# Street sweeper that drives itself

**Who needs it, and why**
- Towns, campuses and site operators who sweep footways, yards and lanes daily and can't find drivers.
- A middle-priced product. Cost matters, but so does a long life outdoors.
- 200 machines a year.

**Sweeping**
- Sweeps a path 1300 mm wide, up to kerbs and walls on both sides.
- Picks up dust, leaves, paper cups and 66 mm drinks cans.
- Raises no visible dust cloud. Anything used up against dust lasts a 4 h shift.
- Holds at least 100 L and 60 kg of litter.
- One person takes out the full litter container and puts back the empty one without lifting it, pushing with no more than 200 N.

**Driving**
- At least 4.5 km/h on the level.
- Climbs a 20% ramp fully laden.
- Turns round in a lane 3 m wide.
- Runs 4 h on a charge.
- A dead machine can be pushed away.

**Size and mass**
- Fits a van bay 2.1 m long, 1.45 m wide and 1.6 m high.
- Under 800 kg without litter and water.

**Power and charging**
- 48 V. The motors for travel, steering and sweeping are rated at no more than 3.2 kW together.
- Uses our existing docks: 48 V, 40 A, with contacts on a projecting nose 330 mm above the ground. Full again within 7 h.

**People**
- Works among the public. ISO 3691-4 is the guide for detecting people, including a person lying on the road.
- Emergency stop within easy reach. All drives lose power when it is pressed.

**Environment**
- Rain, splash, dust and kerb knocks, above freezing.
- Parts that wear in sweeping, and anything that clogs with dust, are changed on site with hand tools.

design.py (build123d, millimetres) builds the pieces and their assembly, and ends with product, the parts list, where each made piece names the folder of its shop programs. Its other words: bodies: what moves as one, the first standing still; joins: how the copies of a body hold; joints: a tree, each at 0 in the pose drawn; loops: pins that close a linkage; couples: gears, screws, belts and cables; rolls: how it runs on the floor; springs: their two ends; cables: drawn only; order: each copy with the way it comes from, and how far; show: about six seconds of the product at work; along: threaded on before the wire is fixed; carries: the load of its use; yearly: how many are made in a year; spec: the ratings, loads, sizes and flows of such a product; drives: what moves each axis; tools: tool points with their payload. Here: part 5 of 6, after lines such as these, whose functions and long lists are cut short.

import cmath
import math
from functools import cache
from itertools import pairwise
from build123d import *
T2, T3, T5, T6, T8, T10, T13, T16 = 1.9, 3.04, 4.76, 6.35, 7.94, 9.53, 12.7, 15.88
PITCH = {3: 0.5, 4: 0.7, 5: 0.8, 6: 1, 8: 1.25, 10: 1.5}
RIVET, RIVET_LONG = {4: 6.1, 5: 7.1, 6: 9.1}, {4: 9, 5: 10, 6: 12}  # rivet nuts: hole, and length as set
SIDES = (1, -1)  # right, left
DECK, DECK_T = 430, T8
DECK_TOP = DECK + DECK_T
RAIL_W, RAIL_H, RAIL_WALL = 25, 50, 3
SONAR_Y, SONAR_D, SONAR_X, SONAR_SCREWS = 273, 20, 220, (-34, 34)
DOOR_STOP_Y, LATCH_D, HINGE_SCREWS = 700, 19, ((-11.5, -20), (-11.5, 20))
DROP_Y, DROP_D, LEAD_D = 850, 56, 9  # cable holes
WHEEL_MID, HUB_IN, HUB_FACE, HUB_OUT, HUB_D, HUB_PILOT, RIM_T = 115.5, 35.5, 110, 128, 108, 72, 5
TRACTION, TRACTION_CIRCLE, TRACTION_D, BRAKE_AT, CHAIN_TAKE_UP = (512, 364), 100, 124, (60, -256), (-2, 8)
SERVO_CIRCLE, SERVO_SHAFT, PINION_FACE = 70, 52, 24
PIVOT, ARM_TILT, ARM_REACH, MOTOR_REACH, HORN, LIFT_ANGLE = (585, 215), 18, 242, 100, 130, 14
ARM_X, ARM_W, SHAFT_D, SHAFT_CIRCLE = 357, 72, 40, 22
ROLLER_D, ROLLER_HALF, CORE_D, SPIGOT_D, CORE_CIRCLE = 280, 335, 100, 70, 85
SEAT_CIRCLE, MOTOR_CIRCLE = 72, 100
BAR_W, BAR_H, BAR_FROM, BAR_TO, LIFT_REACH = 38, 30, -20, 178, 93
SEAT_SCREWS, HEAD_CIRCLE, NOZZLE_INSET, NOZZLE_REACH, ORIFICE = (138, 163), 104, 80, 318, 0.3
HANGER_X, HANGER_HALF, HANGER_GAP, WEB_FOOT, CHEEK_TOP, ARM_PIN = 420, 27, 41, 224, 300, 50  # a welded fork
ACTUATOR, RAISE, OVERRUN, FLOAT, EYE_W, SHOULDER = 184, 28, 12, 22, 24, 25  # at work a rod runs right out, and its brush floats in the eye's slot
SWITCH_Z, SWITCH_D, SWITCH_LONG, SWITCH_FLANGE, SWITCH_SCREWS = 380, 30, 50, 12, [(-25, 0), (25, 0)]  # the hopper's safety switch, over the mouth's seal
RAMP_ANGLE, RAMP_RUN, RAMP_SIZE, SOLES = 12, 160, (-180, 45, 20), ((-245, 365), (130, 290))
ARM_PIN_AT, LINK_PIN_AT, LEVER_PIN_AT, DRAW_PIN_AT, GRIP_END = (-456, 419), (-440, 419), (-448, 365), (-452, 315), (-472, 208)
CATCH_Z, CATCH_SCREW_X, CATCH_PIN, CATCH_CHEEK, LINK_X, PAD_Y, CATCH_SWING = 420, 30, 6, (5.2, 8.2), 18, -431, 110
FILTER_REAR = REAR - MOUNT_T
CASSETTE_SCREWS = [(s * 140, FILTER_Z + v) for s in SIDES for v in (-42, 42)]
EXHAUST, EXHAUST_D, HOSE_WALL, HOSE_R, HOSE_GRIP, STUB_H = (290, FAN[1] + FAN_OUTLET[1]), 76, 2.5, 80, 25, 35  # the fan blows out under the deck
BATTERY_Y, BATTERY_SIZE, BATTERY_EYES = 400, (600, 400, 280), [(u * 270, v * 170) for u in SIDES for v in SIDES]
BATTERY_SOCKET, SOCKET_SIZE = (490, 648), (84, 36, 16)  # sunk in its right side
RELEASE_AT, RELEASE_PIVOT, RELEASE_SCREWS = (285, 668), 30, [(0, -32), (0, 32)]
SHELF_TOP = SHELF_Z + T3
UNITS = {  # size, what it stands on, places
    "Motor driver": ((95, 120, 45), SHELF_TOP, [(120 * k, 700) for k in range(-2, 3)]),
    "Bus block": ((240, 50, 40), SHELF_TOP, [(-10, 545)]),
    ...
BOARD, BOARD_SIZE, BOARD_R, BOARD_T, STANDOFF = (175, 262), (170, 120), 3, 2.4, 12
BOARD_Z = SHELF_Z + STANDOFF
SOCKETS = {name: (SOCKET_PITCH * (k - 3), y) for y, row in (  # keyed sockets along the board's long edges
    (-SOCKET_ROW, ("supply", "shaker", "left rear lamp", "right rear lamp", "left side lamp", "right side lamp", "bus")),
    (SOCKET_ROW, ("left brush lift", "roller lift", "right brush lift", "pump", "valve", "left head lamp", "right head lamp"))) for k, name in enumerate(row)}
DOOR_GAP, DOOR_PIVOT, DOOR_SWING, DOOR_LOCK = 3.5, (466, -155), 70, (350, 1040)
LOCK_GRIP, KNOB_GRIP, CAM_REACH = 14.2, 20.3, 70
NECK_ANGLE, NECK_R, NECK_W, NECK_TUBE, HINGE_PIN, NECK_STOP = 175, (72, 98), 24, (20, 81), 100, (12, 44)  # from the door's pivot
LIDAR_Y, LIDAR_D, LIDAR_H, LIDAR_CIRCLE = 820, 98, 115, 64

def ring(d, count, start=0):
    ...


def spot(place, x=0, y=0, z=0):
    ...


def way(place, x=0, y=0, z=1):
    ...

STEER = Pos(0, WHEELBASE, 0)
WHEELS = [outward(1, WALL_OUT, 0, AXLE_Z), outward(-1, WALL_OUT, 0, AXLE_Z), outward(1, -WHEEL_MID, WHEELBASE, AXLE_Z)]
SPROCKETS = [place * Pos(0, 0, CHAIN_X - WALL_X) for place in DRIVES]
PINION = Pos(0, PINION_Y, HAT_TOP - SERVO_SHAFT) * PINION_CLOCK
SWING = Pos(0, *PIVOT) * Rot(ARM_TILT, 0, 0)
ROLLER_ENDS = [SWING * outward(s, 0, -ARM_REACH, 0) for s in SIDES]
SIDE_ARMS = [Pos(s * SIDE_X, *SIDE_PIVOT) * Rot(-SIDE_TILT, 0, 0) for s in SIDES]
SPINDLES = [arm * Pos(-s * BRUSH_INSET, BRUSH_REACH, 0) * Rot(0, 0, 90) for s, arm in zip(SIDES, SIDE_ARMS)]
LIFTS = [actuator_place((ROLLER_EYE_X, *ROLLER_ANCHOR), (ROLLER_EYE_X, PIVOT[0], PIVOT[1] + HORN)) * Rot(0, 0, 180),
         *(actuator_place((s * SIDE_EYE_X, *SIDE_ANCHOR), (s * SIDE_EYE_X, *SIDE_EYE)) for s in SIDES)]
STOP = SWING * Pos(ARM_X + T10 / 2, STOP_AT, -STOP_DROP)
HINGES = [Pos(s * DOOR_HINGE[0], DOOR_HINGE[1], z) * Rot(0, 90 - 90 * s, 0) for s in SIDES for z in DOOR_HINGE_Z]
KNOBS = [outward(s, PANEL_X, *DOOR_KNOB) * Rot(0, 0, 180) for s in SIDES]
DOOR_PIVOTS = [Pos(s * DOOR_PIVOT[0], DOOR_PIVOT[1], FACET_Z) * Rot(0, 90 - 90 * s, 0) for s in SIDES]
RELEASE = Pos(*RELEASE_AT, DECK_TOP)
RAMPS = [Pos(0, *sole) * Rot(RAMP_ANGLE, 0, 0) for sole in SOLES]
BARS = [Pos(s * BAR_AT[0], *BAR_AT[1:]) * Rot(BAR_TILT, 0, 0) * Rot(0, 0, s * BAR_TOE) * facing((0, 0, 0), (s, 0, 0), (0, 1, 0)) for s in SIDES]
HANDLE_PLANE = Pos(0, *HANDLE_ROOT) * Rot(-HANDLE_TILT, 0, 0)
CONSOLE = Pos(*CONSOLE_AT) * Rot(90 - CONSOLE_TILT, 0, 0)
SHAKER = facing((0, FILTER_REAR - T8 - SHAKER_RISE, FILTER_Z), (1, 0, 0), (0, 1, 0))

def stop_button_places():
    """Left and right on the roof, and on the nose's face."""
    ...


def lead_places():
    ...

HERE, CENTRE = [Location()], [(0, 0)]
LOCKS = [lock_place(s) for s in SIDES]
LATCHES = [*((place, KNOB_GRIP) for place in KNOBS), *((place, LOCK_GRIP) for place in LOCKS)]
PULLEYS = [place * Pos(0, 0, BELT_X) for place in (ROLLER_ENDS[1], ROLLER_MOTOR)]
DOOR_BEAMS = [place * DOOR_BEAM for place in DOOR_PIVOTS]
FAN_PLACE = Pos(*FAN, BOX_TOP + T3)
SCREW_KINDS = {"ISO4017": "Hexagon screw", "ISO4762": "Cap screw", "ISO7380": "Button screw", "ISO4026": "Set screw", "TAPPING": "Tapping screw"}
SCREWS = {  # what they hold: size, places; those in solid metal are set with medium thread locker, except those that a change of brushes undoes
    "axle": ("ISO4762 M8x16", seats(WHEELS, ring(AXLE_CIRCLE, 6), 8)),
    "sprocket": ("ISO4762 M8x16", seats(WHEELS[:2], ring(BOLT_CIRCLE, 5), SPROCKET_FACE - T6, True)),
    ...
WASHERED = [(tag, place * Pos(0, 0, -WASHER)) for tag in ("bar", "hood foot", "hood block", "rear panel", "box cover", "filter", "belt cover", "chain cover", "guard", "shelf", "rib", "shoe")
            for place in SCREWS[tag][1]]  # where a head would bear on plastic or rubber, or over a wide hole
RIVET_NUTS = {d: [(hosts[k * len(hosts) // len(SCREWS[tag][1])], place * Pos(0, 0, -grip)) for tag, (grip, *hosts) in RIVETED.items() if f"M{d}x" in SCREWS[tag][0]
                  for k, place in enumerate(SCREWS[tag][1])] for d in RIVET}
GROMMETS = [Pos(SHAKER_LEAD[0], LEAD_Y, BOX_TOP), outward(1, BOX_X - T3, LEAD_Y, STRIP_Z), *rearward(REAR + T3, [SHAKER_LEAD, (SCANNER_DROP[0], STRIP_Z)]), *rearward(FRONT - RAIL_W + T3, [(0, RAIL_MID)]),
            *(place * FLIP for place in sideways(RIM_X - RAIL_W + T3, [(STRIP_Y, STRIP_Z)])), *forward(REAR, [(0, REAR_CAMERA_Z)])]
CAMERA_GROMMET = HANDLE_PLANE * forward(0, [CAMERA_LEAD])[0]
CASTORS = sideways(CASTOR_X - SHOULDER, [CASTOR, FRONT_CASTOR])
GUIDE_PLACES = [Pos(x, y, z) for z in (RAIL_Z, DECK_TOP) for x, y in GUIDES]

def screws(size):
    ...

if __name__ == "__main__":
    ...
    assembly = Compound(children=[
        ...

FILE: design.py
        *screws("ISO7380 M5x10"),  # Button screw M5x10
        *screws("ISO7380 M5x12"),  # Button screw M5x12
        *screws("ISO7380 M6x8"),  # Button screw M6x8
        *screws("ISO7380 M6x10"),  # Button screw M6x10
        *screws("ISO7380 M6x12"),  # Button screw M6x12
        *screws("ISO7380 M6x16"),  # Button screw M6x16
        *screws("ISO7380 M6x20"),  # Button screw M6x20
        *screws("ISO7380 M6x25"),  # Button screw M6x25
        *screws("ISO7380 M6x50"),  # Button screw M6x50
        *screws("ISO7380 M8x16"),  # Button screw M8x16
        *screws("ISO7380 M8x20"),  # Button screw M8x20
        *screws("ISO7380 M10x80"),  # Button screw M10x80
        *screws("TAPPING 4.2x16"),  # Tapping screw 4.2x16
    ])


# ======== Product
UP, DOWN, AHEAD, ASTERN = (0, 0, 1), (0, 0, -1), (0, 1, 0), (0, -1, 0)
OUT, IN = [(s, 0, 0) for s in SIDES], [(-s, 0, 0) for s in SIDES]
HAND = ("right", "left")
FRAME_PAINT, PANEL_PAINT, HOOD_PAINT, BLACK_PAINT, YELLOW_PAINT = "#585b60 paint", "#66696d paint", "#8a8c8f paint", "#202226 paint", "#e8d418 paint"
BLACK, LAMP, ZINC = "#1c1d20 plastic", "#e6f2ff plastic", "zinc steel"
S235, S355, C45 = "mild steel S235", "structural steel S355", "steel C45"


def made(material, finish, *names, **more):
    return {name: {"folder": name.lower().replace(" ", "_"), "material": material, "finish": finish, **more} for name in names}


def bought(what, material, finish, **more):
    return {"bought": what, "material": material, "finish": finish, **more}


def unit(what, *parts):
    """The pieces of one bought unit: name, material, finish, grams, threads."""
    return {name: bought(what, material, finish, grams=grams, threads=sum(threads, [])) for name, material, finish, grams, *threads in parts}


def thread(d, start, end, male=False, pitch=None):
    return [{"male": male, "d": d, "pitch": pitch or PITCH[d], "from": start, "to": end}]


def taps(d, points, z0, z1):
    return [t for x, y in points for t in thread(d, (x, y, z0), (x, y, z1))]


def n(name, *numbers):
    return [f"{name}-{k}" for k in numbers or (1,)]


def first(name, count):
    return n(name, *range(1, count + 1))


def screw_name(size):
    return f"{SCREW_KINDS[size.split()[0]]} {size.split()[1]}"


def fixing(tag, k=0, of=1):
    """The copies of the screws that hold this, or the k-th of several equal sets of them."""
    size, places = SCREWS[tag]
    before = sum(len(p) for kind, p in list(SCREWS.values())[:list(SCREWS).index(tag)] if kind == size)
    count = len(places) // of
    return n(screw_name(size), *range(before + k * count + 1, before + (k + 1) * count + 1))


def put(what, side=UP, travel=60, **more):
    return {"put": [what] if isinstance(what, str) else what, "from": tuple(side), "travel": travel, **more}


def route(what, *path):
    return {"put": [what] if isinstance(what, str) else what, "path": path}


def drive_in(tag, k=0, of=1, *then):
    """The step that fits these screws; then: their further way out, where it isn't straight on."""
    size, places = SCREWS[tag]
    axis, travel = Vector(way(places[k * len(places) // of])), float(size.split("x")[1]) + 10
    return route(fixing(tag, k, of), tuple(axis * travel), *then) if then else put(fixing(tag, k, of), axis, travel - 5)


def washers(tag, k=0, of=1):
    numbers = [j for j, (under, _) in enumerate(WASHERED, 1) if under == tag]
    return n("Large washer", *numbers[k * len(numbers) // of:(k + 1) * len(numbers) // of])


def with_washers(tag, k=0, of=1):
    screw_step = drive_in(tag, k, of)
    return {**screw_step, "put": washers(tag, k, of)}, screw_step


def group(name, base, *steps):
    return {"group": name, "steps": [{"put": [base] if isinstance(base, str) else base}, *steps]}


def pair(name, inner, outer, k):
    return [f"{name} {inner}-{k}", f"{name} {outer}-{k}"]


def bearing(name, k):
    return pair(f"{name} bearing", "inner", "outer", k)


def hinge(name, on, place, axis, **more):
    return {"name": name, "type": "hinge", "on": on, "moves": name, "at": spot(place), "axis": tuple(axis), **more}


def joined(kind, base, *others):
    return [[base, other, kind] for names in others for other in ([names] if isinstance(names, str) else names)]


PIECES = {
    **made(S235, FRAME_PAINT, "Deck", "Side rail", "Rim rail", "Front beam", "Rim beam", "Cross beam", "Corner block", "Rear beam", "Rim plate", "Guide foot", "Gusset", "Arch panel", "Tab",
           "Short lug", "Long lug", "Apron", "Mouth plate", "Tunnel hood", "Ramp", "Right lamp housing", "Left lamp housing", "Back plate", "Filter box", "Filter ledge",
           "Fan plate", "Duct collar", "Frame post", "Frame rail", "Frame tie", "Handle plate", "Mast post", "Right corner cover", "Left corner cover", "Steering hat", "Steering stop",
           "Scanner plate", "Rear scanner plate", "Exhaust stub", "Shelf tab", "Hanger web", "Hanger cheek"),
    **made(S355, FRAME_PAINT, "Side plate", "Arm hanger", "Hinge plate"),
    **made(S235, BLACK_PAINT, "Hinge web", "Hinge ear", "Hinge stop", "Neck tube", "Door beam"),
    **made(S355, BLACK_PAINT, "Hinge neck"),
    **made(S235, FRAME_PAINT, "Stop block", threads=taps(8, CENTRE, 0, T10)),
    **made(S235, PANEL_PAINT, "Side fascia", "Rear fascia"),
    **made("steel DC01", FRAME_PAINT, "Right brush door", "Left brush door"),
    **made(S235, BLACK_PAINT, "Hopper top", "Hopper side", "Castor ear", "Front ear", "Handle bracket", "Push handle", "Tunnel door"),
    **made(S355, BLACK_PAINT, "Hopper tray", "Hopper handle"),
    **made(S235, ZINC, "Brush arm", "Motor seat", "Skirt strip", "Flap strip", "Filter end", "Shelf", "Latch cam", "End washer", "Gear washer", "Shaft washer",
           "Guide axle", "Guide sleeve", "Bearing spacer", "Spindle spacer", "Pulley spacer", "Belt plate", "Cover sleeve", "Plate sleeve"),
    **made(S355, ZINC, "Fork", "Lift arm", "Motor arm", "Wheel sprocket", "Cross shaft"),
    **made("alloy steel 42CrMo4", ZINC, "Stub axle"),  # from bar that is sold quenched and tempered
    **made(C45, ZINC, "Wheel hub", "Spindle", "Steering housing", "Steering gear", "Steering pinion", "Idle hub", "Drive hub", "Bearing seat", "Drive seat", "Brush flange"),
    **made("spring steel", "blackened steel", "Arm spring"),
    **made("acetal (POM)", "#d8dad6 plastic", "Lower guide roller", "Upper guide roller", "Castor", "Shaft bush", "Hopper shoe"),
    **made("rubber NR", "black rubber", "Skirt", "Flap", "Front flap"),
    **made("foam", "black rubber", "Duct seal", "Mouth seal", "Filter gasket"),
    **made("HDPE", "#e4e4dc plastic", "Water tank"),
    **made("ABS", HOOD_PAINT, "Roof", "Right hood side", "Left hood side", "Nose", "Right hood door", "Left hood door"),
    **made("ABS", PANEL_PAINT, "Rear panel", "Box cover"),
    **made("ABS", BLACK, "Hood foot", "Hood block", "Console", "Chain cover", "Belt cover", "Board guard", "Door rib",
           "Right seam strip", "Left seam strip", "Rear cross strip", "Nose cross strip", "Right door jamb", "Left door jamb"),
    **made("ABS", YELLOW_PAINT, "Mast crest"),
    **made(S235, HOOD_PAINT, "Cowl back", "Cowl side", "Cowl sleeve", "Mast wing", "Wing strut", "Front pod"),
    **made(S235, BLACK_PAINT, "Rear pod"),
    **made("aluminium 6061-T6", YELLOW_PAINT, "Door bar"),
    **made("FR4", "green plastic", "Board"),
    **{screw_name(size): {"bought": size} for size, _ in SCREWS.values()},
    **{name: {"bought": size} for name, size in (
        ("Stop nut", "ISO4032 M8"), ("Post nut", "ISO4032 M6"), ("Hinge nut", "ISO7040 M10"), ("Dowel", "ISO2338 10x20"),
        ("Standoff", "STANDOFF M3x12"), ("Encoder magnet", "MAGNET 14x4"))},
    **{f"Rivet nut M{d}": bought(f"small-head rivet nut M{d}", "steel", ZINC, threads=taps(d, CENTRE, d + 1 - long, -long)) for d, long in RIVET_LONG.items()},
    **unit("sealed ball bearing 6206-2RS, 30 x 62 x 16", ("Wheel bearing inner", "steel", "steel", 62), ("Wheel bearing outer", "steel", "steel", 138)),
    **unit("sealed ball bearing 6204-2RS, 20 x 47 x 14", ("Roller bearing inner", "steel", "steel", 33), ("Roller bearing outer", "steel", "steel", 73)),
    **unit("sealed double-row ball bearing 3204-2RS, 20 x 47 x 20.6", ("Drive bearing inner", "steel", "steel", 52), ("Drive bearing outer", "steel", "steel", 108)),
    **unit("sealed ball bearing 6208-2RS, 40 x 80 x 18", ("Steering bearing inner", "steel", "steel", 120), ("Steering bearing outer", "steel", "steel", 250)),
    **unit("solid rubber wheel 300 x 85 on a steel rim", ("Rim", "steel", BLACK_PAINT, 2200), ("Tyre", "rubber", "#2c2d2f rubber", 4400)),
    **unit("brushless gear motor 48 V 750 W from 1500 to 3000 rpm, IP65, planetary gearbox 16:1, with encoder and a brake with hand release",
           ("Traction motor", "aluminium", BLACK_PAINT, 12500, taps(8, ring(TRACTION_CIRCLE, 4), 0, -14)), ("Traction output", "steel", "steel", 400)),
    **unit("servo motor 48 V 200 W with its driver, planetary gearbox 50:1",
           ("Steering servo", "aluminium", BLACK_PAINT, 3400, taps(6, ring(SERVO_CIRCLE, 4, 45), 0, -12)), ("Steering output", "steel", "steel", 140, taps(6, CENTRE, SERVO_SHAFT, SERVO_SHAFT - 16))),
    **unit("brushless motor 48 V 800 W, 2000 rpm, with Hall sensors",
           ("Roller motor", "aluminium", BLACK_PAINT, 6000, taps(6, ring(MOTOR_CIRCLE, 4, 45), ARM_X, ARM_X - 12)), ("Roller motor shaft", "steel", "steel", 230)),
    **unit("brushless gear motor 48 V 90 W, gearbox 36:1", ("Brush motor", "aluminium", "#9a9c9e paint", 2900, taps(6, ring(HEAD_CIRCLE, 4, 45), -BAR_H / 2, 14 - BAR_H / 2)),
           ("Brush output", "steel", "steel", 100, taps(6, CENTRE, 40, 24))),
    **unit("linear actuator 24 V 30 W, 750 N, 40 stroke, self-locking, with end switches and slotted eye", ("Actuator", "aluminium", "aluminium", 750),
           ("Actuator rod", "stainless steel", "steel", 150)),
    **unit("centrifugal fan with brushless motor 48 V 500 W and its driver", ("Fan housing", "aluminium", BLACK_PAINT, 4800), ("Impeller", "aluminium", "aluminium", 500)),
    **unit("vibration motor 24 V 60 W", ("Shaker", "aluminium", BLACK_PAINT, 1500), ("Shaker rotor", "steel", "steel", 400)),
    **unit("over-centre toggle clamp with rubber pad, holds 2000 N", ("Catch base", "steel", "blackened steel", 60), ("Catch arm", "steel", "blackened steel", 110),
           ("Catch pad", "rubber", "black rubber", 3), ("Catch link", "steel", "blackened steel", 100), ("Catch lever", "steel", "blackened steel", 190)),
    **unit("hand lever for two Bowden cables, with detent and switch", ("Release base", "steel", ZINC, 230), ("Release lever", "steel", "#b02018 paint", 220)),
    **unit("side brush 490, polypropylene tufts on a disc with steel bushes and a rubber rim", ("Side brush", "PP", "#3a3d42 plastic", 1750), ("Brush rim", "rubber", "#3a3d42 rubber", 250)),
    **unit("butt hinge 60 x 35 with one weld-on leaf", ("Fixed leaf", "steel", FRAME_PAINT, 40), ("Door leaf", "steel", FRAME_PAINT, 30)),
    **unit("quarter-turn latch with wing knob and detent", ("Latch body", "zinc", BLACK_PAINT, 35, thread(LATCH_D, (0, 0, 0), (0, 0, 0.1 - KNOB_GRIP), True, 1)),
           ("Latch knob", "zinc", BLACK_PAINT, 70, taps(5, CENTRE, -KNOB_GRIP - 2.9, 5 - KNOB_GRIP))),
    **unit("quarter-turn cam lock with detent", ("Lock body", "zinc", "chrome", 22, thread(LATCH_D, (0, 0, 0), (0, 0, 0.1 - LOCK_GRIP), True, 1)),
           ("Lock barrel", "zinc", "chrome", 12, taps(5, CENTRE, -LOCK_GRIP - 2.9, 5 - LOCK_GRIP))),
    "Latch nut": bought("thin nut M19 x 1", "steel", ZINC, threads=thread(LATCH_D, (0, 0, 0), (0, 0, 3), pitch=1)),
    "Switch nut": bought("ring nut M22 x 1", "PA6", BLACK, threads=thread(22, (0, 0, 0), (0, 0, 5), pitch=1)),
    "Button nut": bought("thin nut M16 x 1", "steel", ZINC, threads=thread(16, (0, 0, 0), (0, 0, 3), pitch=1)),
    "Key switch": bought("key switch 22 mm", "zinc", "chrome", grams=70, threads=thread(22, (0, 0, 0), (0, 0, -14), True, 1)),
    "Button": bought("push button switch 16 mm", "stainless steel", "chrome", grams=20, threads=thread(16, (0, 0, 0), (0, 0, -12), True, 1)),
    "Shoulder screw": bought("shoulder screw ISO 7379 10 x 25, M8", "steel", "blackened steel", threads=thread(8, (0, 0, -SHOULDER), (0, 0, -SHOULDER - 13), True)),
    **{name: bought(f"shoulder screw ISO 7379 12 x {long}, M10", "steel", "blackened steel", threads=thread(10, (0, 0, -long), (0, 0, -long - 16), True))
       for name, long in (("Arm pivot", ARM_PIN), ("Hinge pin", HINGE_PIN))},
    "Drive peg": bought("slotted spring pin ISO 8752 8 x 20", "spring steel", "blackened steel"),
    "Gear key": bought("parallel key DIN 6885 A 10 x 8 x 25", "steel", "steel"),
    "Pulley key": bought("parallel key DIN 6885 A 6 x 6 x 25", "steel", "steel"),
    "Arm bush": bought("flanged polymer plain bearing 12 x 14 x 13", "acetal (POM)", "#c8c090 plastic"),
    "Large washer": bought("large washer ISO 7093 M6", "steel", ZINC),
    "Grommet": bought("cable grommet 9 x 3", "rubber", "black rubber"),
    "Camera grommet": bought("cable grommet 14 x 6", "rubber", "black rubber"),
    "Deck grommet": bought("cable grommet 56 x 8", "rubber", "black rubber"),
    "Cable entry": bought("sealing cable entry strip 126 x 12 for seven leads", "rubber", "black rubber"),
    "Right door seal": bought("bulb seal from the roll, right loop", "rubber EPDM", "black rubber"),
    "Left door seal": bought("bulb seal from the roll, left loop", "rubber EPDM", "black rubber"),
    "Exhaust hose": bought("wire-ribbed air hose 76", "rubber EPDM", "black rubber"),
    "Hose clip": bought("worm-drive hose clip 70 to 90", "stainless steel", "steel", flexible=True),
    "Roof grommet": bought("sealing cable grommet 9 x 4", "rubber", "black rubber"),
    "Mast boot": bought("sealing sleeve for pipe 45, its foot trimmed to the roof", "rubber", "black rubber"),
    "Filter mount": bought("vibration bush 12 x 20 for M6, with steel sleeve", "rubber", "black rubber"),
    "Tube plug": bought("ribbed end plug for tube 22 x 2", "HDPE", BLACK),
    "Hub cap": bought("press-in hub cap 62", "steel", BLACK_PAINT),
    "Motor sprocket": bought("sprocket 08B-1, 15 teeth, bore 24 with keyway", "steel", "blackened steel", threads=thread(6, (23, 0, -16), (15.3, 0, -16))),
    "Chain": bought("roller chain ISO 606 08B-1, 110 links with a connecting link", "steel", "blackened steel", grams=980),
    "Roller pulley": bought("timing pulley HTD 5M, 80 teeth, bore 20 with keyway", "aluminium", "aluminium", threads=thread(6, (22, 0, 15.5), (12.8, 0, 15.5))),
    "Motor pulley": bought("timing pulley HTD 5M, 20 teeth, bore 16 with keyway", "aluminium", "aluminium", threads=thread(6, (18, 0, 15.5), (10.3, 0, 15.5))),
    "Belt": bought("timing belt HTD 5M, 940 x 15", "rubber", "black rubber"),
    "Roller brush": bought("roller brush 280 x 670, polypropylene tufts on a tube with brass inserts", "PP", "#2a2c30 plastic", grams=6000,
                           threads=taps(6, ring(CORE_CIRCLE, 4, 45), ROLLER_HALF, ROLLER_HALF - 15)),
    "Nozzle": bought(f"misting nozzle M10 with hose barb and strainer, orifice {ORIFICE}", "brass", "brass", threads=thread(10, (0, 0, 0), (0, 0, 8), True)),
    "Filter": bought("pleated polyester dust filter cassette with brass inserts", "PP", "#d8d4c4 plastic", grams=3200,
                     threads=[t for x, z in CASSETTE_SCREWS for t in thread(6, (x, FILTER_REAR, z), (x, FILTER_REAR + 12, z))]),
    "Tank strap": bought("tank strap 28 wide with eyes", "stainless steel", "steel"),
    "Tank inlet": bought("spin-weld tank fitting 25 with hose barb", "HDPE", BLACK),
    "Tank outlet": bought("spin-weld tank elbow 16 with hose barb", "HDPE", BLACK),
    "Filler": bought("water filler neck 40 with vented cap", "ABS", BLACK),
    "Battery": bought("lithium iron phosphate battery 48 V 200 Ah with protection, thermistors, management and a touch-proof socket", "steel", "#2f3a48 paint", grams=92000,
                      threads=taps(8, BATTERY_EYES, BATTERY_SIZE[2], BATTERY_SIZE[2] - 14)),
    "Side sonar": bought("ultrasonic sensor 12 V with a flange and brass inserts", "PA6", "#8a8c8e plastic", grams=30, threads=taps(4, [(0, y) for y in SONAR_SCREWS], -RAIL_W, -RAIL_W - 6)),
    "Hopper switch": bought("inductive safety switch 12 V, flush, range 10, with a flange and brass inserts", "PA6", "#e0c020 plastic", grams=90, threads=taps(4, SWITCH_SCREWS, 0, -SWITCH_FLANGE)),
    **{name: bought(what, material, finish, grams=grams) for name, what, material, finish, grams in (
        ("Motor driver", "brushless motor driver 48 V 45 A peak, IP65, with safe torque off, brake output and encoder input", "aluminium", "black anodised", 520),
        ("Bus block", "fused distribution block 48 V 150 A, plus and minus bars", "PA6", BLACK, 600), ("Contactor", "sealed contactor 48 V 150 A with mirror contact, coil 12 V", "PA6", BLACK, 450),
        ("Safety relay", "programmable safety relay 12 V, two channels", "PC", "#e0c020 plastic", 220), ("Converter 24 V", "DC converter 48 V to 24 V 400 W, IP67, current-limited", "aluminium", "aluminium", 650),
        ("Converter 12 V", "DC converter 48 V to 12 V 180 W, IP67, with enable input and fused outputs", "aluminium", "aluminium", 400), ("Main fuse", "fuse holder with a 100 A main fuse and two 5 A control fuses", "PA6", BLACK, 140),
        ("Isolator", "battery isolator switch 48 V 200 A", "PA6", "#b02018 plastic", 280), ("Computer", "navigation computer 12 V 70 W, 200 TOPS", "aluminium", "black anodised", 2600),
        ("Router", "mobile radio router with satellite receiver 12 V 8 W", "aluminium", "aluminium", 330), ("Inertial unit", "inertial sensor 12 V 1 W", "aluminium", "aluminium", 90),
        ("Charge relay", "charging relay 48 V 60 A with a 50 A fuse, coil 12 V", "PA6", BLACK, 220), ("Charging socket", "charging socket 48 V 50 A with pilot contacts and cap", "PA6", BLACK, 110),
        ("Precharge relay", "precharge relay 48 V with a 22 ohm resistor, coil 12 V", "PA6", BLACK, 120), ("Scanner", "outdoor safety laser scanner 12 V 5 W", "aluminium", YELLOW_PAINT, 600),
        ("Door switch", "inductive safety switch 12 V", "PA6", "#e0c020 plastic", 30), ("Bumper", "foam safety bumper switch 940 x 50 x 40, normally closed", "foam", "black rubber", 600),
        ("Water pump", "diaphragm pump 24 V 30 W, 3 bar, with bypass and inlet strainer", "PA6", BLACK, 1100), ("Water valve", "solenoid valve 24 V 5 W", "brass", "brass", 260),
        ("Steering encoder", "magnetic absolute encoder 12 V", "aluminium", "aluminium", 90), ("Charging block", "docking contact block 48 V 40 A with pilot contact", "PA6", BLACK, 260),
        ("Sonar", "ultrasonic sensor 12 V, bedded in sealant", "PA6", "#8a8c8e plastic", 20), ("Side contact strip", "contact strip switch 910, normally closed", "rubber", "#9a9c9e rubber", 170),
        ("End contact strip", "contact strip switch 356, normally closed", "rubber", "#9a9c9e rubber", 35), ("Side lamp", "LED light strip 24 V 4 W", "PC", LAMP, 80),
        ("Rear lamp", "LED light strip 24 V 2 W", "PC", LAMP, 45), ("Head lamp", "LED head lamp 24 V 10 W", "PC", LAMP, 160),
        ("Screen", "touch display 12 V 3 W", "glass", "#10141a plastic", 110), ("Camera", "camera module 12 V 2 W", "aluminium", BLACK, 45),
        ("Depth camera", "depth camera 12 V 4 W", "aluminium", BLACK, 120), ("Antenna", "satellite antenna, active", "ABS", BLACK, 60))},
    "Stop button": bought("emergency stop switch 22 mm, two contacts normally closed", "PA6", "#d0202a plastic", grams=70, threads=thread(22, (0, 0, 0), (0, 0, -14), True, 1)),
    "Lidar": bought("lidar 12 V 12 W, 16 lines", "aluminium", "#26282c paint", grams=900, threads=taps(5, ring(LIDAR_CIRCLE, 3, 270), 0, 10)),
}


def hub_copies(k):
    return [f"Wheel hub-{k + 1}", *n("Wheel bearing outer", 2 * k + 1, 2 * k + 2), f"Hub cap-{k + 1}", f"Rim-{k + 1}", f"Tyre-{k + 1}", *fixing("wheel", k, 3)]


def rivet_sets():
    """The rivet nuts, by the piece that holds them and the side that they go in from."""
    sets = {}
    for d, nuts in RIVET_NUTS.items():
        for j, (host, place) in enumerate(nuts, 1):
            sets.setdefault((host, tuple(round(v) for v in way(place))), []).append(f"Rivet nut M{d}-{j}")
    return sets


def nuts_in(*hosts):
    return [nut for (host, _), nuts in rivet_sets().items() if host in hosts for nut in nuts]


LIFT_NAMES, RODS = ("roller", "right brush", "left brush"), first("Actuator rod", 3)
LIFT_RANGES = ([0, RAISE], [-OVERRUN, RAISE], [-OVERRUN, RAISE])

BODIES = {
    "chassis": ["Deck-1"],
    "steering": ["Fork-1", "Spindle-1", "Spindle spacer-1", "Gear key-1", "Steering gear-1", "Gear washer-1", "Encoder magnet-1", "Stub axle-3", "Bearing spacer-3", "End washer-3",
                 *first("Steering bearing inner", 2), *n("Wheel bearing inner", 5, 6), *fixing("fork"), *fixing("gear"), *fixing("peg"), *fixing("axle", 2, 3), *fixing("hub", 2, 3)],
    "pinion": ["Steering output-1", "Steering pinion-1", "Shaft washer-1", *fixing("pinion"), *fixing("pinion end")],
    "front wheel": hub_copies(2),
    "roller arm": ["Cross shaft-1", "Lift arm-1", "Motor arm-1", "Roller motor-1", "Belt-1", "Shoulder screw-1", "Post nut-2", "Bearing seat-1", "Drive seat-1", "Roller bearing outer-1", "Drive bearing outer-1",
                   *n("Dowel", 3, 4, 5, 6), *fixing("seat"), *fixing("cross shaft"), *fixing("roller motor"), *fixing("spring post"),
                   "Belt plate-1", "Belt cover-1", *first("Plate sleeve", 4), *fixing("belt cover"), *washers("belt cover")],
    "roller": ["Roller brush-1", "Idle hub-1", "Drive hub-1", "Pulley key-1", "Roller pulley-1", *first("Drive peg", 2), *fixing("core"), "Roller bearing inner-1", "Drive bearing inner-1",
               "Pulley spacer-1", *fixing("pulley", 0, 2)],
    "roller motor": ["Roller motor shaft-1", "Motor pulley-1", *fixing("pulley", 1, 2)],
    "fan": ["Impeller-1"],
    "shaker": ["Shaker rotor-1"],
    "hopper": ["Hopper tray-1", "Hopper top-1", "Hopper handle-1", *n("Shoulder screw", 7, 8, 9, 10), *first("Hopper shoe", 4), *fixing("shoe"), *washers("shoe"), *nuts_in(*first("Hopper side", 2)),
               *(c for name in ("Hopper side", "Castor ear", "Front ear", "Handle bracket", "Tube plug") for c in first(name, 2))],
    **{f"castor {j}": n("Castor", j) for j in (1, 2, 3, 4)},
    "catch": ["Catch link-1"],
    "catch lever": ["Catch lever-1"],
    "catch arm": ["Catch arm-1", "Catch pad-1"],
    "brake release": ["Release lever-1"],
    **{f"guide {k + 1}": [f"{'Lower' if k < 4 else 'Upper'} guide roller-{k % 4 + 1}"] for k in range(8)},
    **{f"{name} actuator": n("Actuator", j) for j, name in enumerate(LIFT_NAMES, 1)},
    **{f"{name} lift": [copy] for name, copy in zip(LIFT_NAMES, RODS)},
}
JOINTS = [
    hinge("steering", "chassis", STEER * Pos(0, 0, DECK), UP, range=[-90, 90]),
    hinge("pinion", "chassis", PINION, UP),
    hinge("front wheel", "steering", WHEELS[2] * Pos(0, 0, WHEEL_MID), IN[0]),
    hinge("roller arm", "chassis", SWING, IN[0], range=[0, LIFT_ANGLE]),
    hinge("roller", "roller arm", ROLLER_ENDS[0], OUT[0]),  # against the travel: it carries litter up under the hood and throws it back over its top
    hinge("roller motor", "roller arm", PULLEYS[1], OUT[0]),
    hinge("fan", "chassis", FAN_PLACE * Pos(0, 0, 100), DOWN),  # clockwise from above, toward its outlet
    hinge("shaker", "chassis", SHAKER, OUT[0]),
    hinge("catch", "chassis", Pos(0, *LINK_PIN_AT), IN[0], range=[0, CATCH_SWING], holds_by=["Catch link-1", "Catch arm-1"]),
    hinge("catch lever", "catch", Pos(0, *DRAW_PIN_AT), IN[0]),
    hinge("catch arm", "chassis", Pos(0, *ARM_PIN_AT), IN[0]),
    hinge("brake release", "chassis", RELEASE * Pos(0, 0, RELEASE_PIVOT), IN[0], range=[0, 60], holds_by=["Release base-1", "Release lever-1"]),
    {"name": "hopper", "type": "slide", "on": "chassis", "moves": "hopper", "at": spot(RAMPS[0]), "axis": way(RAMPS[0], 0, -1, 0), "range": [0, RAMP_RUN], "comes_out": True, "lifts_off": True,
     "after": {"catch": CATCH_SWING}},
    *(hinge(f"castor {j}", "hopper", place, OUT[0]) for j, place in enumerate(CASTORS, 1)),
    *(hinge(f"guide {k + 1}", "chassis", place, UP) for k, place in enumerate(GUIDE_PLACES)),
    *(hinge(f"{name} actuator", "chassis", place, OUT[0]) for name, place in zip(LIFT_NAMES, LIFTS)),
    *({"name": f"{name} lift", "type": "slide", "on": f"{name} actuator", "moves": f"{name} lift", "at": spot(place, z=-100), "axis": way(place), "range": travel}
      for name, place, travel in zip(LIFT_NAMES, LIFTS, LIFT_RANGES)),
]
for k, (s, hand) in enumerate(zip(SIDES, HAND)):
    j, title = k + 1, hand.title()
    BODIES |= {
        f"{hand} wheel": [*hub_copies(k), f"Wheel sprocket-{j}", *fixing("sprocket", k, 2)],
        f"{hand} motor": [f"Traction output-{j}", f"Motor sprocket-{j}", *fixing("motor sprocket", k, 2)],
        f"{hand} brush arm": [f"Brush arm-{j}", f"Motor seat-{j}", f"Brush motor-{j}", f"Nozzle-{j}", f"Shoulder screw-{j + 1}", *n("Arm bush", 2 * j - 1, 2 * j),
                              *fixing("motor seat", k, 2), *fixing("brush motor", k, 2)],
        f"{hand} brush": [f"Brush output-{j}", f"Brush flange-{j}", f"Side brush-{j}", f"Brush rim-{j}", f"Shaft washer-{j + 1}",
                          *fixing("flange", k, 2), *fixing("flange end", k, 2), *fixing("side brush", k, 2)],
        f"{hand} brush door": [f"{title} brush door-1", f"Latch body-{j}", f"Latch nut-{j}", *n("Door leaf", 2 * j - 1, 2 * j)],
        f"{hand} latch": [f"Latch knob-{j}", f"Latch cam-{j}", *fixing("cam", k, 4)],
        f"{hand} hood door": [f"{title} hood door-1", f"Door bar-{j}", f"Lock body-{j}", f"Latch nut-{j + 2}", *fixing("bar", k, 2), *washers("bar", k, 2), f"Door beam-{j}", f"Neck tube-{j}",
                              *n("Hinge neck", 2 * j - 1, 2 * j), *n("Door rib", 2 * j - 1, 2 * j), *n("Arm bush", 2 * j + 3, 2 * j + 4), *fixing("rib", k, 2), *washers("rib", k, 2), *nuts_in(f"Door beam-{j}")],
        f"{hand} lock": [f"Lock barrel-{j}", f"Latch cam-{j + 2}", *fixing("cam", k + 2, 4)],
    }
    JOINTS += [
        hinge(f"{hand} wheel", "chassis", WHEELS[k] * Pos(0, 0, WHEEL_MID), IN[0]),
        hinge(f"{hand} motor", "chassis", SPROCKETS[k], IN[0]),
        hinge(f"{hand} brush arm", "chassis", SIDE_ARMS[k], OUT[0], range=[-7, 17]),
        hinge(f"{hand} brush", f"{hand} brush arm", SPINDLES[k], way(SPINDLES[k], z=s)),
        hinge(f"{hand} latch", f"{hand} brush door", KNOBS[k], OUT[0], range=[0, 90], holds_by=[f"Latch body-{j}", f"Latch knob-{j}"]),
        hinge(f"{hand} brush door", "chassis", HINGES[2 * k], (0, 0, -s), range=[0, 100], after={f"{hand} latch": 90}, holds_by="hand"),
        hinge(f"{hand} lock", f"{hand} hood door", LOCKS[k], way(LOCKS[k], z=s), range=[0, 90], holds_by=[f"Lock body-{j}", f"Lock barrel-{j}"]),
        hinge(f"{hand} hood door", "chassis", DOOR_PIVOTS[k], (0, 0, -s), range=[0, DOOR_SWING], after={f"{hand} lock": 90}, holds_by="hand"),
    ]

JOINS = [  # steel has MAG fillets, and the tank spin welds; the hood is bonded with methacrylate; lamps, screen and sensors sit on sealant that can be cut
    *joined("weld", "Deck-1", *(first(name, count) for name, count in (("Side plate", 2), ("Side rail", 2), ("Rim rail", 2), ("Cross beam", 2), ("Corner block", 2),
            ("Gusset", 4), ("Long lug", 2), ("Frame post", 6), ("Arm hanger", 2), ("Hanger web", 2))),
            "Front beam-1", "Rim beam-1", "Exhaust stub-1", "Rear beam-1", "Duct collar-1", "Short lug-1", "Mouth plate-1", "Back plate-1", "Filter box-1"),
    *joined("weld", "Filter box-1", first("Filter ledge", 2), "Fan plate-1", "Back plate-1"),
    *joined("weld", "Frame tie-1", "Handle plate-1"), *joined("weld", "Frame tie-2", "Mast post-1"), *joined("weld", "Side plate-1", "Stop block-1"),
    *joined("weld", "Apron-1", "Front beam-1", "Scanner plate-1"), *joined("weld", "Corner block-1", "Rear scanner plate-1"), *joined("weld", "Mouth plate-1", "Tunnel hood-1"),
    *(join for (host, _), nuts in rivet_sets().items() for join in joined("crimp", host, nuts)),
    *joined("weld", "Steering hat-1", first("Steering stop", 2)), *joined("press", "Drive hub-1", first("Drive peg", 2)),
    *joined("glue", "Encoder magnet-1", fixing("gear")), *joined("press", "Deck-1", first("Dowel", 2)), *joined("press", "Cross shaft-1", n("Dowel", 3, 4, 5, 6)),
    *joined("press", "Bearing seat-1", "Roller bearing outer-1"), *joined("press", "Drive seat-1", "Drive bearing outer-1"),
    *joined("clamp", "Exhaust hose-1", first("Hose clip", 2)),
    *(join for k in (1, 2, 3) for join in joined("press", f"Wheel hub-{k}", f"Hub cap-{k}", n("Wheel bearing outer", 2 * k - 1, 2 * k))),
    *joined("press", "Steering housing-1", first("Steering bearing outer", 2)),
    *joined("glue", "Duct collar-1", "Duct seal-1"), *joined("glue", "Mouth plate-1", "Mouth seal-1"),
    *joined("rests", "Water tank-1", "Deck-1"), *joined("weld", "Water tank-1", "Tank inlet-1", first("Tank outlet", 2)), *joined("press", "Shelf-1", first("Standoff", 4)), *joined("glue", "Apron-1", first("Sonar", 2)),
    *joined("glue", "Back plate-1", "End contact strip-1"), *joined("glue", "Front beam-1", "Bumper-1"),
    *joined("glue", "Rear cross strip-1", "Roof-1", "Rear panel-1"), *joined("glue", "Nose cross strip-1", "Roof-1", "Nose-1"),
    *joined("glue", "Roof-1", "Filler-1", "Mast boot-1"), *joined("glue", "Rear panel-1", "Console-1", "Rear pod-1"),
    *joined("glue", "Console-1", "Screen-1"), *joined("glue", "Nose-1", first("Head lamp", 2), "Depth camera-1"),
    *joined("glue", "Rear pod-1", "Camera-1"), *joined("glue", "Front pod-1", "Camera-2"), *joined("glue", "Mast wing-1", "Antenna-1"),
    *joined("weld", "Cowl back-1", first("Cowl side", 2), "Front pod-1"), *joined("weld", "Mast wing-1", first("Wing strut", 2)),
]
for j, title in enumerate(("Right", "Left"), 1):
    JOINS += [
        *joined("weld", f"Side plate-{j}", "Mouth plate-1", "Tunnel hood-1", "Rear beam-1", first("Cross beam", 2), n("Gusset", j, j + 2), n("Ramp", j, j + 2), n("Tab", 2 * j - 1, 2 * j)),
        *joined("weld", f"Side rail-{j}", f"Arch panel-{j}", n("Guide foot", j, j + 2), "Apron-1", f"Tab-{j + 8}"), *joined("weld", f"Arch panel-{j}", n("Gusset", j, j + 2)),
        *joined("weld", f"Rim plate-{j}", f"Rim rail-{j}", "Rim beam-1", f"{title} lamp housing-1", n("Tab", 2 * j + 3, 2 * j + 4)),
        *joined("weld", f"Frame rail-{j}", n("Frame post", 3 * j - 2, 3 * j - 1, 3 * j), first("Frame tie", 2), f"Hinge plate-{j}"),
        *joined("weld", f"Frame post-{3 * j - 1}", f"Shelf tab-{2 * j - 1}"), *joined("weld", f"Frame post-{3 * j}", f"Shelf tab-{2 * j}"),
        *joined("weld", f"Hanger web-{j}", f"Arm hanger-{j}", f"Hanger cheek-{j}"),
        *joined("weld", f"Hopper side-{j}", "Hopper tray-1", "Hopper top-1"), *joined("weld", "Hopper tray-1", f"Castor ear-{j}", f"Front ear-{j}", f"Handle bracket-{j}"),
        *joined("weld", "Hopper handle-1", f"Handle bracket-{j}"), *joined("press", "Hopper handle-1", f"Tube plug-{j}"), *joined("weld", f"{title} brush door-1", n("Door leaf", 2 * j - 1, 2 * j)),
        *joined("press", f"Brush arm-{j}", n("Arm bush", 2 * j - 1, 2 * j)), *joined("press", f"Neck tube-{j}", n("Arm bush", 2 * j + 3, 2 * j + 4)),
        *joined("weld", f"Cowl side-{j}", f"Wing strut-{j}", n("Cowl sleeve", 2 * j - 1, 2 * j)),
        *joined("glue", f"Filter ledge-{j}", f"Filter gasket-{j}"), *joined("glue", f"Rim rail-{j}", f"Side contact strip-{j}"), *joined("glue", f"{title} lamp housing-1", f"Side lamp-{j}"),
        *joined("glue", f"{title} hood side-1", n("Hood foot", 2 * j - 1, 2 * j), f"Rear lamp-{j}"), *joined("glue", f"{title} door jamb-1", f"{title} hood side-1", f"{title} door seal-1"),
        *joined("glue", f"{title} seam strip-1", f"{title} hood side-1", "Roof-1", "Rear panel-1", "Nose-1", f"Hood block-{j}"),
        *(join for ear in n("Hinge ear", 2 * j - 1, 2 * j) for join in joined("weld", ear, f"Hinge web-{j}", f"Hinge stop-{j}")),
        *(join for neck in n("Hinge neck", 2 * j - 1, 2 * j) for join in joined("weld", neck, f"Neck tube-{j}", f"Door beam-{j}")),
        *joined("glue", f"{title} hood door-1", n("Door rib", 2 * j - 1, 2 * j)),
    ]


def riveting(keep):
    return [put(nuts, side, 15) for (host, side), nuts in rivet_sets().items() if keep(host)]


def chassis_order():
    """The weldment: under the deck, then on it."""
    steps = [{"put": ["Deck-1"]}, put("Rear beam-1", DOWN), put("Duct collar-1", DOWN), put(first("Cross beam", 2), DOWN), put("Short lug-1", DOWN), put(first("Long lug", 2), DOWN), put("Front beam-1", DOWN),
             put("Mouth plate-1", DOWN), put("Tunnel hood-1", DOWN)]
    for k in (0, 1):
        j = k + 1
        steps += [group(f"{HAND[k]} wall", f"Side plate-{j}", put(n("Ramp", j, j + 2), IN[k]), put(n("Tab", 2 * j - 1, 2 * j), OUT[k]), *[put("Stop block-1", OUT[0])] * (k == 0)),
                  put(f"@{HAND[k]} wall", DOWN, 400), put(n("Gusset", j, j + 2), DOWN, 400), put(f"Corner block-{j}", DOWN),
                  group(f"hanger {j}", f"Arm hanger-{j}", put(f"Hanger web-{j}", OUT[k]), put(f"Hanger cheek-{j}", OUT[k])), put(f"@hanger {j}", DOWN, 400), put(f"Side rail-{j}", OUT[k]), put(f"Tab-{j + 8}", DOWN),
                  put(n("Guide foot", j, j + 2), DOWN), put(f"Arch panel-{j}", OUT[k])]
    steps += [put("Apron-1", DOWN, 120), put("Scanner plate-1", DOWN), put("Rear scanner plate-1", DOWN), put(first("Rim rail", 2)), put("Rim beam-1"), put("Exhaust stub-1"),
              group("filter box", "Filter box-1", put(first("Filter ledge", 2), ASTERN, 360), put("Fan plate-1")), put("@filter box"), put("Back plate-1", ASTERN), put(first("Frame post", 6)), put(first("Shelf tab", 4), UP, 120)]
    for j, title in enumerate(("Right", "Left"), 1):
        steps += [put(f"Rim plate-{j}", OUT[j - 1], 300), put(n("Tab", 2 * j + 3, 2 * j + 4)), put(f"{title} lamp housing-1")]
    return steps + [put(first("Frame rail", 2)), put(first("Frame tie", 2)), put("Handle plate-1"), put("Mast post-1"), put(first("Hinge plate", 2), UP, 200),
                    *riveting(lambda host: not host.startswith(("Tunnel door", "Shelf", "Hopper", "Door beam"))), put(first("Deck grommet", 4), DOWN, 20), put(first("Dowel", 2), UP, 25)]


def sensor_order():
    """What lies under the deck goes in before the drives."""
    steps = [put(first("Scanner", 2), DOWN), drive_in("scanner"), route("Hopper switch-1", (0, 420, 0), (0, 0, -400)), drive_in("hopper switch")]
    for k, s in enumerate(SIDES):
        steps += [route(f"Side sonar-{k + 1}", (-35 * s, 0, 0), (0, 0, -400)), drive_in("side sonar", k, 2), put(f"Door switch-{k + 1}", DOWN), drive_in("door switch", k, 2, (0, 0, -400))]
    return steps


def hub_order(k):
    j, out, inward = k + 1, way(WHEELS[k]), way(WHEELS[k], z=-1)
    sprocket_steps = [put(f"Wheel sprocket-{j}", inward), drive_in("sprocket", k, 2)] if k < 2 else []
    return [put(f"Stub axle-{j}", out), drive_in("axle", k, 3),
            group(f"hub {j}", f"Wheel hub-{j}", put(bearing("Wheel", 2 * j - 1), inward), put(f"Bearing spacer-{j}", out, 90), put(bearing("Wheel", 2 * j), out), *sprocket_steps),
            put(f"@hub {j}", out, 150), put(f"End washer-{j}", out), drive_in("hub", k, 3), put(f"Hub cap-{j}", out)]


def wheel_order(k):
    return [put([f"Rim-{k + 1}", f"Tyre-{k + 1}"], way(WHEELS[k]), 120), drive_in("wheel", k, 3)]


def traction_order(k):
    j = k + 1
    return [route([f"Traction motor-{j}", f"Traction output-{j}"], (-55 * SIDES[k], 0, 0), (0, 110, 0), (0, 0, -400)), drive_in("traction", k, 2, (20 * SIDES[k], 0, 0), (0, 0, -400)),
            put(f"Motor sprocket-{j}", OUT[k], 35), drive_in("motor sprocket", k, 2), *hub_order(k)]


def steering_order():
    return [group("steering head", "Steering housing-1", put(bearing("Steering", 1), DOWN), put("Spindle spacer-1", UP, 90), put(bearing("Steering", 2))), put("@steering head", DOWN, 120), drive_in("housing"),
            group("fork", "Fork-1", put("Spindle-1"), drive_in("fork"), put("Gear key-1", OUT[0]), *hub_order(2), *wheel_order(2)), put("@fork", DOWN, 200),
            put("Steering gear-1"), drive_in("peg"), put("Gear washer-1"), drive_in("gear"), put("Encoder magnet-1"),
            group("hat", "Steering hat-1", put(first("Steering stop", 2), DOWN), put(["Steering servo-1", "Steering output-1"]), drive_in("servo"), put("Steering pinion-1", DOWN),
                  put("Shaft washer-1", DOWN), drive_in("pinion end"), drive_in("pinion"), put("Steering encoder-1"), drive_in("encoder")), put("@hat", UP, 120), drive_in("hat")]


def roller_side_order(k):
    """The tunnel's door and the arm of one side."""
    j, (arm, seat, name) = k + 1, (("Lift arm-1", "Bearing seat-1", "Roller"), ("Motor arm-1", "Drive seat-1", "Drive"))[k]
    return [group(f"tunnel door {j}", f"Tunnel door-{j}", *riveting(lambda host: host == f"Tunnel door-{j}"), put(f"Skirt-{j}", OUT[k]), put(f"Skirt strip-{j}", OUT[k]), drive_in("skirt", k, 2)),
            route(f"@tunnel door {j}", (80 * SIDES[k], 0, 0), (0, 0, -350)), drive_in("tunnel door", k, 2, (30 * SIDES[k], 0, 0), (0, 0, -400)),
            group(f"seat {j}", seat, put(bearing(name, 1), IN[k])), group(f"arm {j}", arm, put(f"@seat {j}", OUT[k]), drive_in("seat", k, 2)),
            route(f"@arm {j}", (20 * SIDES[k], 0, 0), (0, 0, -400)), drive_in("cross shaft", k, 2)]


def roller_order():
    """The brush goes in from the right, and is changed that way: lift arm and tunnel door come off, and its bristles bend past the chain."""
    steps = [put(["Flap-1", "Front flap-1"], AHEAD, 20), put(first("Flap strip", 2), AHEAD, 20), drive_in("flap"), put("Shaft bush-1", OUT[0], 30), put("Shaft bush-2", OUT[1], 30),
             group("cross shaft", "Cross shaft-1", put(n("Dowel", 3, 4), OUT[0], 15), put(n("Dowel", 5, 6), OUT[1], 15)), put("@cross shaft", OUT[0], 900), *roller_side_order(1),
             route(["Roller motor-1", "Roller motor shaft-1"], (105, 0, 0), (0, 0, -400)), drive_in("roller motor", 0, 1, (0, 0, -400)),
             group("drive hub", "Drive hub-1", put(first("Drive peg", 2), OUT[0], 30)), route("@drive hub", (150, 0, 0), (0, 0, -300)),
             group("roller", "Roller brush-1", put("Idle hub-1", OUT[0]), drive_in("core")), put("@roller", OUT[0], 900), *roller_side_order(0),
             put(first("Plate sleeve", 2), OUT[1], 30), put("Belt plate-1", OUT[1], 120), put("Pulley spacer-1", OUT[1], 80),
             put("Pulley key-1", way(PULLEYS[0], 1, 0, 0), 10), put(["Roller pulley-1", "Motor pulley-1"], OUT[1], 40), drive_in("pulley", 0, 2), drive_in("pulley", 1, 2),
             {"put": ["Belt-1"], "in_place": "wound"}, put(n("Plate sleeve", 3, 4), OUT[1]), put("Belt cover-1", OUT[1], 120), *with_washers("belt cover"),
             put("Stop nut-1", way(STOP, z=-1), 10), drive_in("wear stop"), put(first("Post nut", 2), OUT[0], 10),
             drive_in("spring foot"), drive_in("spring post"), put("Arm spring-1", OUT[0], 30),
             route(["Actuator-1", RODS[0]], (0, 0, -60), (0, 60, 0), (0, 0, -400)), route("Shoulder screw-4", (-75, 0, 0), (0, 0, -400)), put("Shoulder screw-1", OUT[0], 45),
             {"put": first("Chain", 2), "in_place": "threaded"}]
    for k in (0, 1):
        steps += [put(n("Cover sleeve", 2 * k + 1, 2 * k + 2), OUT[k]), put(f"Chain cover-{k + 1}", OUT[k], 160), *with_washers("chain cover", k, 2)]
    return steps


def brush_order(k):
    j, up, down = k + 1, way(SIDE_ARMS[k]), way(SIDE_ARMS[k], z=-1)
    return [group(f"brush arm {j}", f"Brush arm-{j}", put(f"Arm bush-{2 * j - 1}", OUT[0]), put(f"Arm bush-{2 * j}", OUT[1]), put(f"Motor seat-{j}", down), drive_in("motor seat", k, 2),
                  put([f"Brush motor-{j}", f"Brush output-{j}"], up), drive_in("brush motor", k, 2), put(f"Nozzle-{j}", down), put(f"Brush flange-{j}", down),
                  put(f"Shaft washer-{j + 1}", down), drive_in("flange end", k, 2), drive_in("flange", k, 2)),
            put([f"Actuator-{j + 1}", RODS[j]], DOWN, 250), route(f"Shoulder screw-{j + 4}", (-110 * SIDES[k], 0, 0), (0, 0, -400)), put(f"@brush arm {j}", DOWN, 250), put(f"Arm pivot-{j}", OUT[k]),
            put(f"Shoulder screw-{j + 1}", IN[k], 45), put([f"Side brush-{j}", f"Brush rim-{j}"], down), drive_in("side brush", k, 2)]


def on_level(level):
    return [copy for name, (_, on, places) in UNITS.items() if on == level for copy in first(name, len(places))]


def deck_order():
    return [*(put(f"Grommet-{j}", way(place), 15) for j, place in enumerate(GROMMETS, 1)), put("Camera grommet-1", way(CAMERA_GROMMET), 15),
            put("Duct seal-1", DOWN, 30), put("Mouth seal-1", ASTERN, 30), put(first("Filter gasket", 2), ASTERN, 360),
            group("fan", ["Fan housing-1", "Impeller-1"], put("Exhaust hose-1", OUT[0], 30), {"put": ["Hose clip-1"], "along": "Exhaust hose-1"}, put("Hose clip-2", DOWN, 25)),
            route("@fan", (0, 0, HOSE_GRIP + 1), (-25, 0, 0), (0, 0, 450)), drive_in("fan"),
            group("tank", "Water tank-1", put("Tank inlet-1"), put("Tank outlet-1", AHEAD), put("Tank outlet-2")), put("@tank", UP, 450), put(first("Tank strap", 2), UP, 450), drive_in("strap"),
            put("Battery-1", UP, 450), drive_in("battery"), put(on_level(DECK_TOP), UP, 450), drive_in("deck unit"), put(["Release base-1", "Release lever-1"], UP, 450), drive_in("release"),
            group("shelf", "Shelf-1", put(first("Standoff", 4), DOWN), *riveting(lambda host: host == "Shelf-1"),
                  put(on_level(SHELF_TOP)), drive_in("shelf unit"), put("Board-1"), drive_in("board"), put(n("Cover sleeve", 5, 6)),
                  put("Board guard-1"), put(first("Cable entry", 2), UP, 15), *with_washers("guard")),
            route("@shelf", (0, 0, 10), (0, 750, 0)), route(washers("shelf"), (0, 0, 76), (0, 60, 0), (0, 0, 150)), put(fixing("shelf"), UP, 200)]


def latch_order(k):
    (place, _), j = LATCHES[k], k % 2 + 1
    parts = pair("Latch", "body", "knob", j) if k < 2 else pair("Lock", "body", "barrel", j)
    return [put(parts, way(place), 30), put(f"Latch nut-{k + 1}", way(place, z=-1), 30), put(f"Latch cam-{k + 1}", way(place, z=-1), 10), drive_in("cam", k, 4)]


def door_order(k):
    """Hinge and beam go in through the opening. The skin is bonded to their ribs last, where it fits the opening; its lock is open then."""
    j, s, pivot = k + 1, SIDES[k], DOOR_PIVOTS[k]
    top, foot = way(pivot), way(pivot, z=-1)
    return [group(f"door frame {j}", f"Door beam-{j}", put(f"Hinge neck-{2 * j - 1}", top), put(f"Hinge neck-{2 * j}", foot), put(f"Neck tube-{j}", UP, 90),
                  put(f"Arm bush-{2 * j + 3}", top), put(f"Arm bush-{2 * j + 4}", foot), *riveting(lambda host: host == f"Door beam-{j}")),
            group(f"hinge {j}", f"Hinge web-{j}", put(f"Hinge ear-{2 * j}", OUT[k]), put(f"Hinge stop-{j}", top), put(f"Hinge ear-{2 * j - 1}", top),
                  put(f"@door frame {j}", ASTERN, 1000), put(f"Hinge pin-{j}", UP, 120), put(f"Hinge nut-{j}", DOWN, 20),
                  put(n("Door rib", 2 * j - 1, 2 * j), way(DOOR_BEAMS[k], 1, 0, 0)), *with_washers("rib", 2 * k, 4), *with_washers("rib", 2 * k + 1, 4)),
            route(f"@hinge {j}", (0, 80, 0), (300 * s, 0, 0)), drive_in("web", k, 2, (200 * s, 0, 0)),
            group(f"hood door {j}", f"{HAND[k].title()} hood door-1", put(f"Door bar-{j}", way(BARS[k])), *with_washers("bar", k, 2), *latch_order(k + 2)),
            put(f"@hood door {j}", OUT[k], 200)]


def hood_order():
    front, back = way(CONSOLE), way(CONSOLE, z=-1)
    groups = [group("console", "Console-1", put(["Screen-1", "Key switch-1", *first("Button", 4)], front), put(["Switch nut-4", *first("Button nut", 4)], back)),
              group("rear pod", "Rear pod-1", put("Camera-1", AHEAD))]
    steps = [put(["Rear cross strip-1", "Nose cross strip-1"], DOWN, 400)]
    for k, title in enumerate(("Right", "Left")):
        j = k + 1
        groups += [group(f"hood side {j}", f"{title} hood side-1", put(n("Hood foot", 2 * j - 1, 2 * j), DOWN), put(f"Rear lamp-{j}", OUT[k]),
                         put(f"{title} door jamb-1", IN[k], 180), put(f"{title} seam strip-1", IN[k]), put(f"{title} door seal-1", OUT[k], 150))]
        steps += [put(f"@hood side {j}", DOWN, 700), route(f"Hood block-{j}", (0, 0, -100), (-100 * SIDES[k], 0, 0), (0, 0, -550))]
    steps += [put("Rear panel-1", ASTERN, 200), put("Nose-1", AHEAD, 120), put("@console", front), put("@rear pod", ASTERN, 120), put("Filler-1"),               *(step for j, place in enumerate(stop_button_places(), 1) for step in (put(f"Stop button-{j}", way(place)), put(f"Switch nut-{j}", way(place, z=-1)))),
              put([*first("Head lamp", 2), "Depth camera-1"], AHEAD), put("Mast boot-1"), *(put(f"Roof grommet-{j}", way(place), 15) for j, place in enumerate(lead_places(), 1))]
    return [*groups, group("hood", "Roof-1", *steps), put("@hood", UP, 850), *with_washers("hood foot", 0, 2), *with_washers("hood foot", 1, 2), *with_washers("hood block", 0, 2), *with_washers("hood block", 1, 2),
            *with_washers("rear panel"), put(first("Push handle", 2), way(HANDLE_PLANE, 0, -1, 0), 150), drive_in("handle", 0, 1, (0, 400, 0), (700, 0, 0)), *door_order(0), *door_order(1),
            group("filter", "Filter-1", put("Filter end-1", ASTERN), drive_in("cassette"), put(["Shaker-1", "Shaker rotor-1"], ASTERN), drive_in("shaker"),
                  put(first("Filter mount", 4), AHEAD, 15), put(n("Filter mount", 5, 6, 7, 8), ASTERN, 15)), put("@filter", ASTERN, 360),
            *with_washers("filter"), put("Box cover-1", ASTERN, 120), *with_washers("box cover")]


def mast_order():
    sides = [group(f"cowl side {k + 1}", f"Cowl side-{k + 1}", put(n("Cowl sleeve", 2 * k + 1, 2 * k + 2), IN[k]), put(f"Wing strut-{k + 1}", OUT[k])) for k in (0, 1)]
    return [*sides, group("mast", "Cowl back-1", put("@cowl side 1", OUT[0]), put("@cowl side 2", OUT[1]), put("Mast wing-1", UP, 130), put("Front pod-1", AHEAD),
                          put("Lidar-1"), drive_in("lidar"), put("Camera-2", AHEAD), put("Antenna-1"), put("Mast crest-1"), drive_in("crest", 0, 1, (0, 0, -200))),
            put("@mast", UP, 320), drive_in("cowl", 0, 2), drive_in("cowl", 1, 2)]


def trim_order():
    steps = [put("Rear fascia-1", ASTERN), drive_in("rear fascia"), put("End contact strip-1", ASTERN), put(first("Sonar", 2), AHEAD),
             put("Charging block-1", AHEAD), drive_in("charger")]
    for k in range(8):
        steps += [group(f"guide {k + 1}", BODIES[f"guide {k + 1}"], put(f"Guide {'axle' if k < 4 else 'sleeve'}-{k % 4 + 1}")), put(f"@guide {k + 1}", OUT[k % 2], 120)]
    steps += [drive_in("guide"), *(drive_in("guide foot", k, 4, (120 * SIDES[k % 2], 0, 0)) for k in range(4)), put("Bumper-1", AHEAD)]
    for k, title in enumerate(("Right", "Left")):
        j = k + 1
        steps += [put(f"Side fascia-{j}", OUT[k]), drive_in("side fascia", k, 2), put([f"Side contact strip-{j}", f"Side lamp-{j}"], OUT[k]), *wheel_order(k),
                  put(f"{title} corner cover-1", DOWN, 320), drive_in("corner cover", k, 2), drive_in("cover tab", 2 * k, 4), drive_in("cover tab", 2 * k + 1, 4),
                  group(f"brush door {j}", f"{title} brush door-1", put([*n("Door leaf", 2 * j - 1, 2 * j), *n("Fixed leaf", 2 * j - 1, 2 * j)], OUT[k]), *latch_order(k)),
                  route(f"@brush door {j}", (0, 0, -30), (80 * SIDES[k], 0, 0)), drive_in("hinge", k, 2)]
    return steps


def hopper_order():
    steps = [put("Hopper top-1"), put("Hopper side-1", OUT[0]), put("Hopper side-2", OUT[1]), put([*first("Castor ear", 2), *first("Front ear", 2)], DOWN), put(first("Handle bracket", 2), ASTERN),
             put("Hopper handle-1", UP, 120), put(first("Tube plug", 2), DOWN, 20), *riveting(lambda host: host.startswith("Hopper"))]
    for k in (0, 1):
        steps += [put(n("Castor", 2 * k + 1, 2 * k + 2), IN[k]), put(n("Shoulder screw", 2 * k + 7, 2 * k + 8), IN[k]), put(n("Hopper shoe", 2 * k + 1, 2 * k + 2), OUT[k]), *with_washers("shoe", k, 2)]
    return [group("hopper", "Hopper tray-1", *steps), route("@hopper", way(RAMPS[0], 0, -RAMP_RUN, 0), (0, -600, 0)),
            put([f"Catch {part}-1" for part in ("base", "arm", "pad", "link", "lever")], ASTERN), drive_in("catch")]


def cable(d, *points, finish="black rubber"):
    """A cable along these corners, which it rounds at 3.4 diameters; a name among them is the body that carries it from there on."""
    body, corners = "chassis", []
    for p in points:
        body, corners = (p, corners) if isinstance(p, str) else (body, [*corners, (body, Vector(p))])
    ways = [(b - a).normalized() for (_, a), (_, b) in pairwise(corners)]
    through = [(*corners[0], ways[0])]
    for (body, p), a, b in zip(corners[1:], ways, ways[1:]):
        back = 3.4 * d * math.tan(math.radians(a.get_angle(b)) / 2)
        through += [(body, p - a * back, a), (body, p + b * back, b)]
    return {"d": d, "finish": finish, "through": [[body, tuple(p), tuple(along)] for body, p, along in [*through, (*corners[-1], ways[-1])]]}


def port(name, u, v, k=0):
    """A terminal on top of a unit."""
    (_, _, height), level, places = UNITS[name]
    return (places[k][0] + u, places[k][1] + v, level + height - 28 * (name in ("Contactor", "Water valve", "Isolator")))


def socket(name):
    return (BOARD[0] + SOCKETS[name][0], BOARD[1] + SOCKETS[name][1], BOARD_Z + BOARD_T)


def rise(point, z):
    return point, (*point[:2], z)


def fall(z, point):
    return (*point[:2], z), point


def link(d, a, z, b, finish="black rubber"):
    """A cable between two terminals, in an arch of this height."""
    return cable(d, *rise(a, z), *fall(z, b), finish=finish)


def data(k):
    """The computer's ports: nine at its front, the rest at its rear."""
    return port("Computer", 22 * (k % 9) - 88, 69 if k < 9 else -69)


def safety(k):
    """The safety relay's ports: eight at its rear, the rest at its front."""
    return port("Safety relay", 11 * (k % 8) - 38, -15 if k < 8 else 15)


def battery_lead(d, pin, z, to, finish="black rubber"):
    """Out of the battery's plug, and over the frame's rail."""
    y, level = BATTERY_SOCKET
    return cable(d, (BATTERY_SIZE[0] / 2 - SOCKET_SIZE[2], y + pin, level), *rise((365, y + pin, level), z), *fall(z, to), finish=finish)


def through_roof(k, low, high):
    """Up from one level to another, square through a grommet in the roof."""
    return *fall(low, spot(lead_places()[k], z=-16)), *rise(spot(lead_places()[k], z=18), high)


def motor_lead(k):
    """Out of a driver's front, to the edge of the shelf."""
    x, y, _ = port("Motor driver", 0, 60, k)
    return (x, y, SHELF_TOP + 25), (x, DROP_Y - 6, SHELF_TOP + 25)
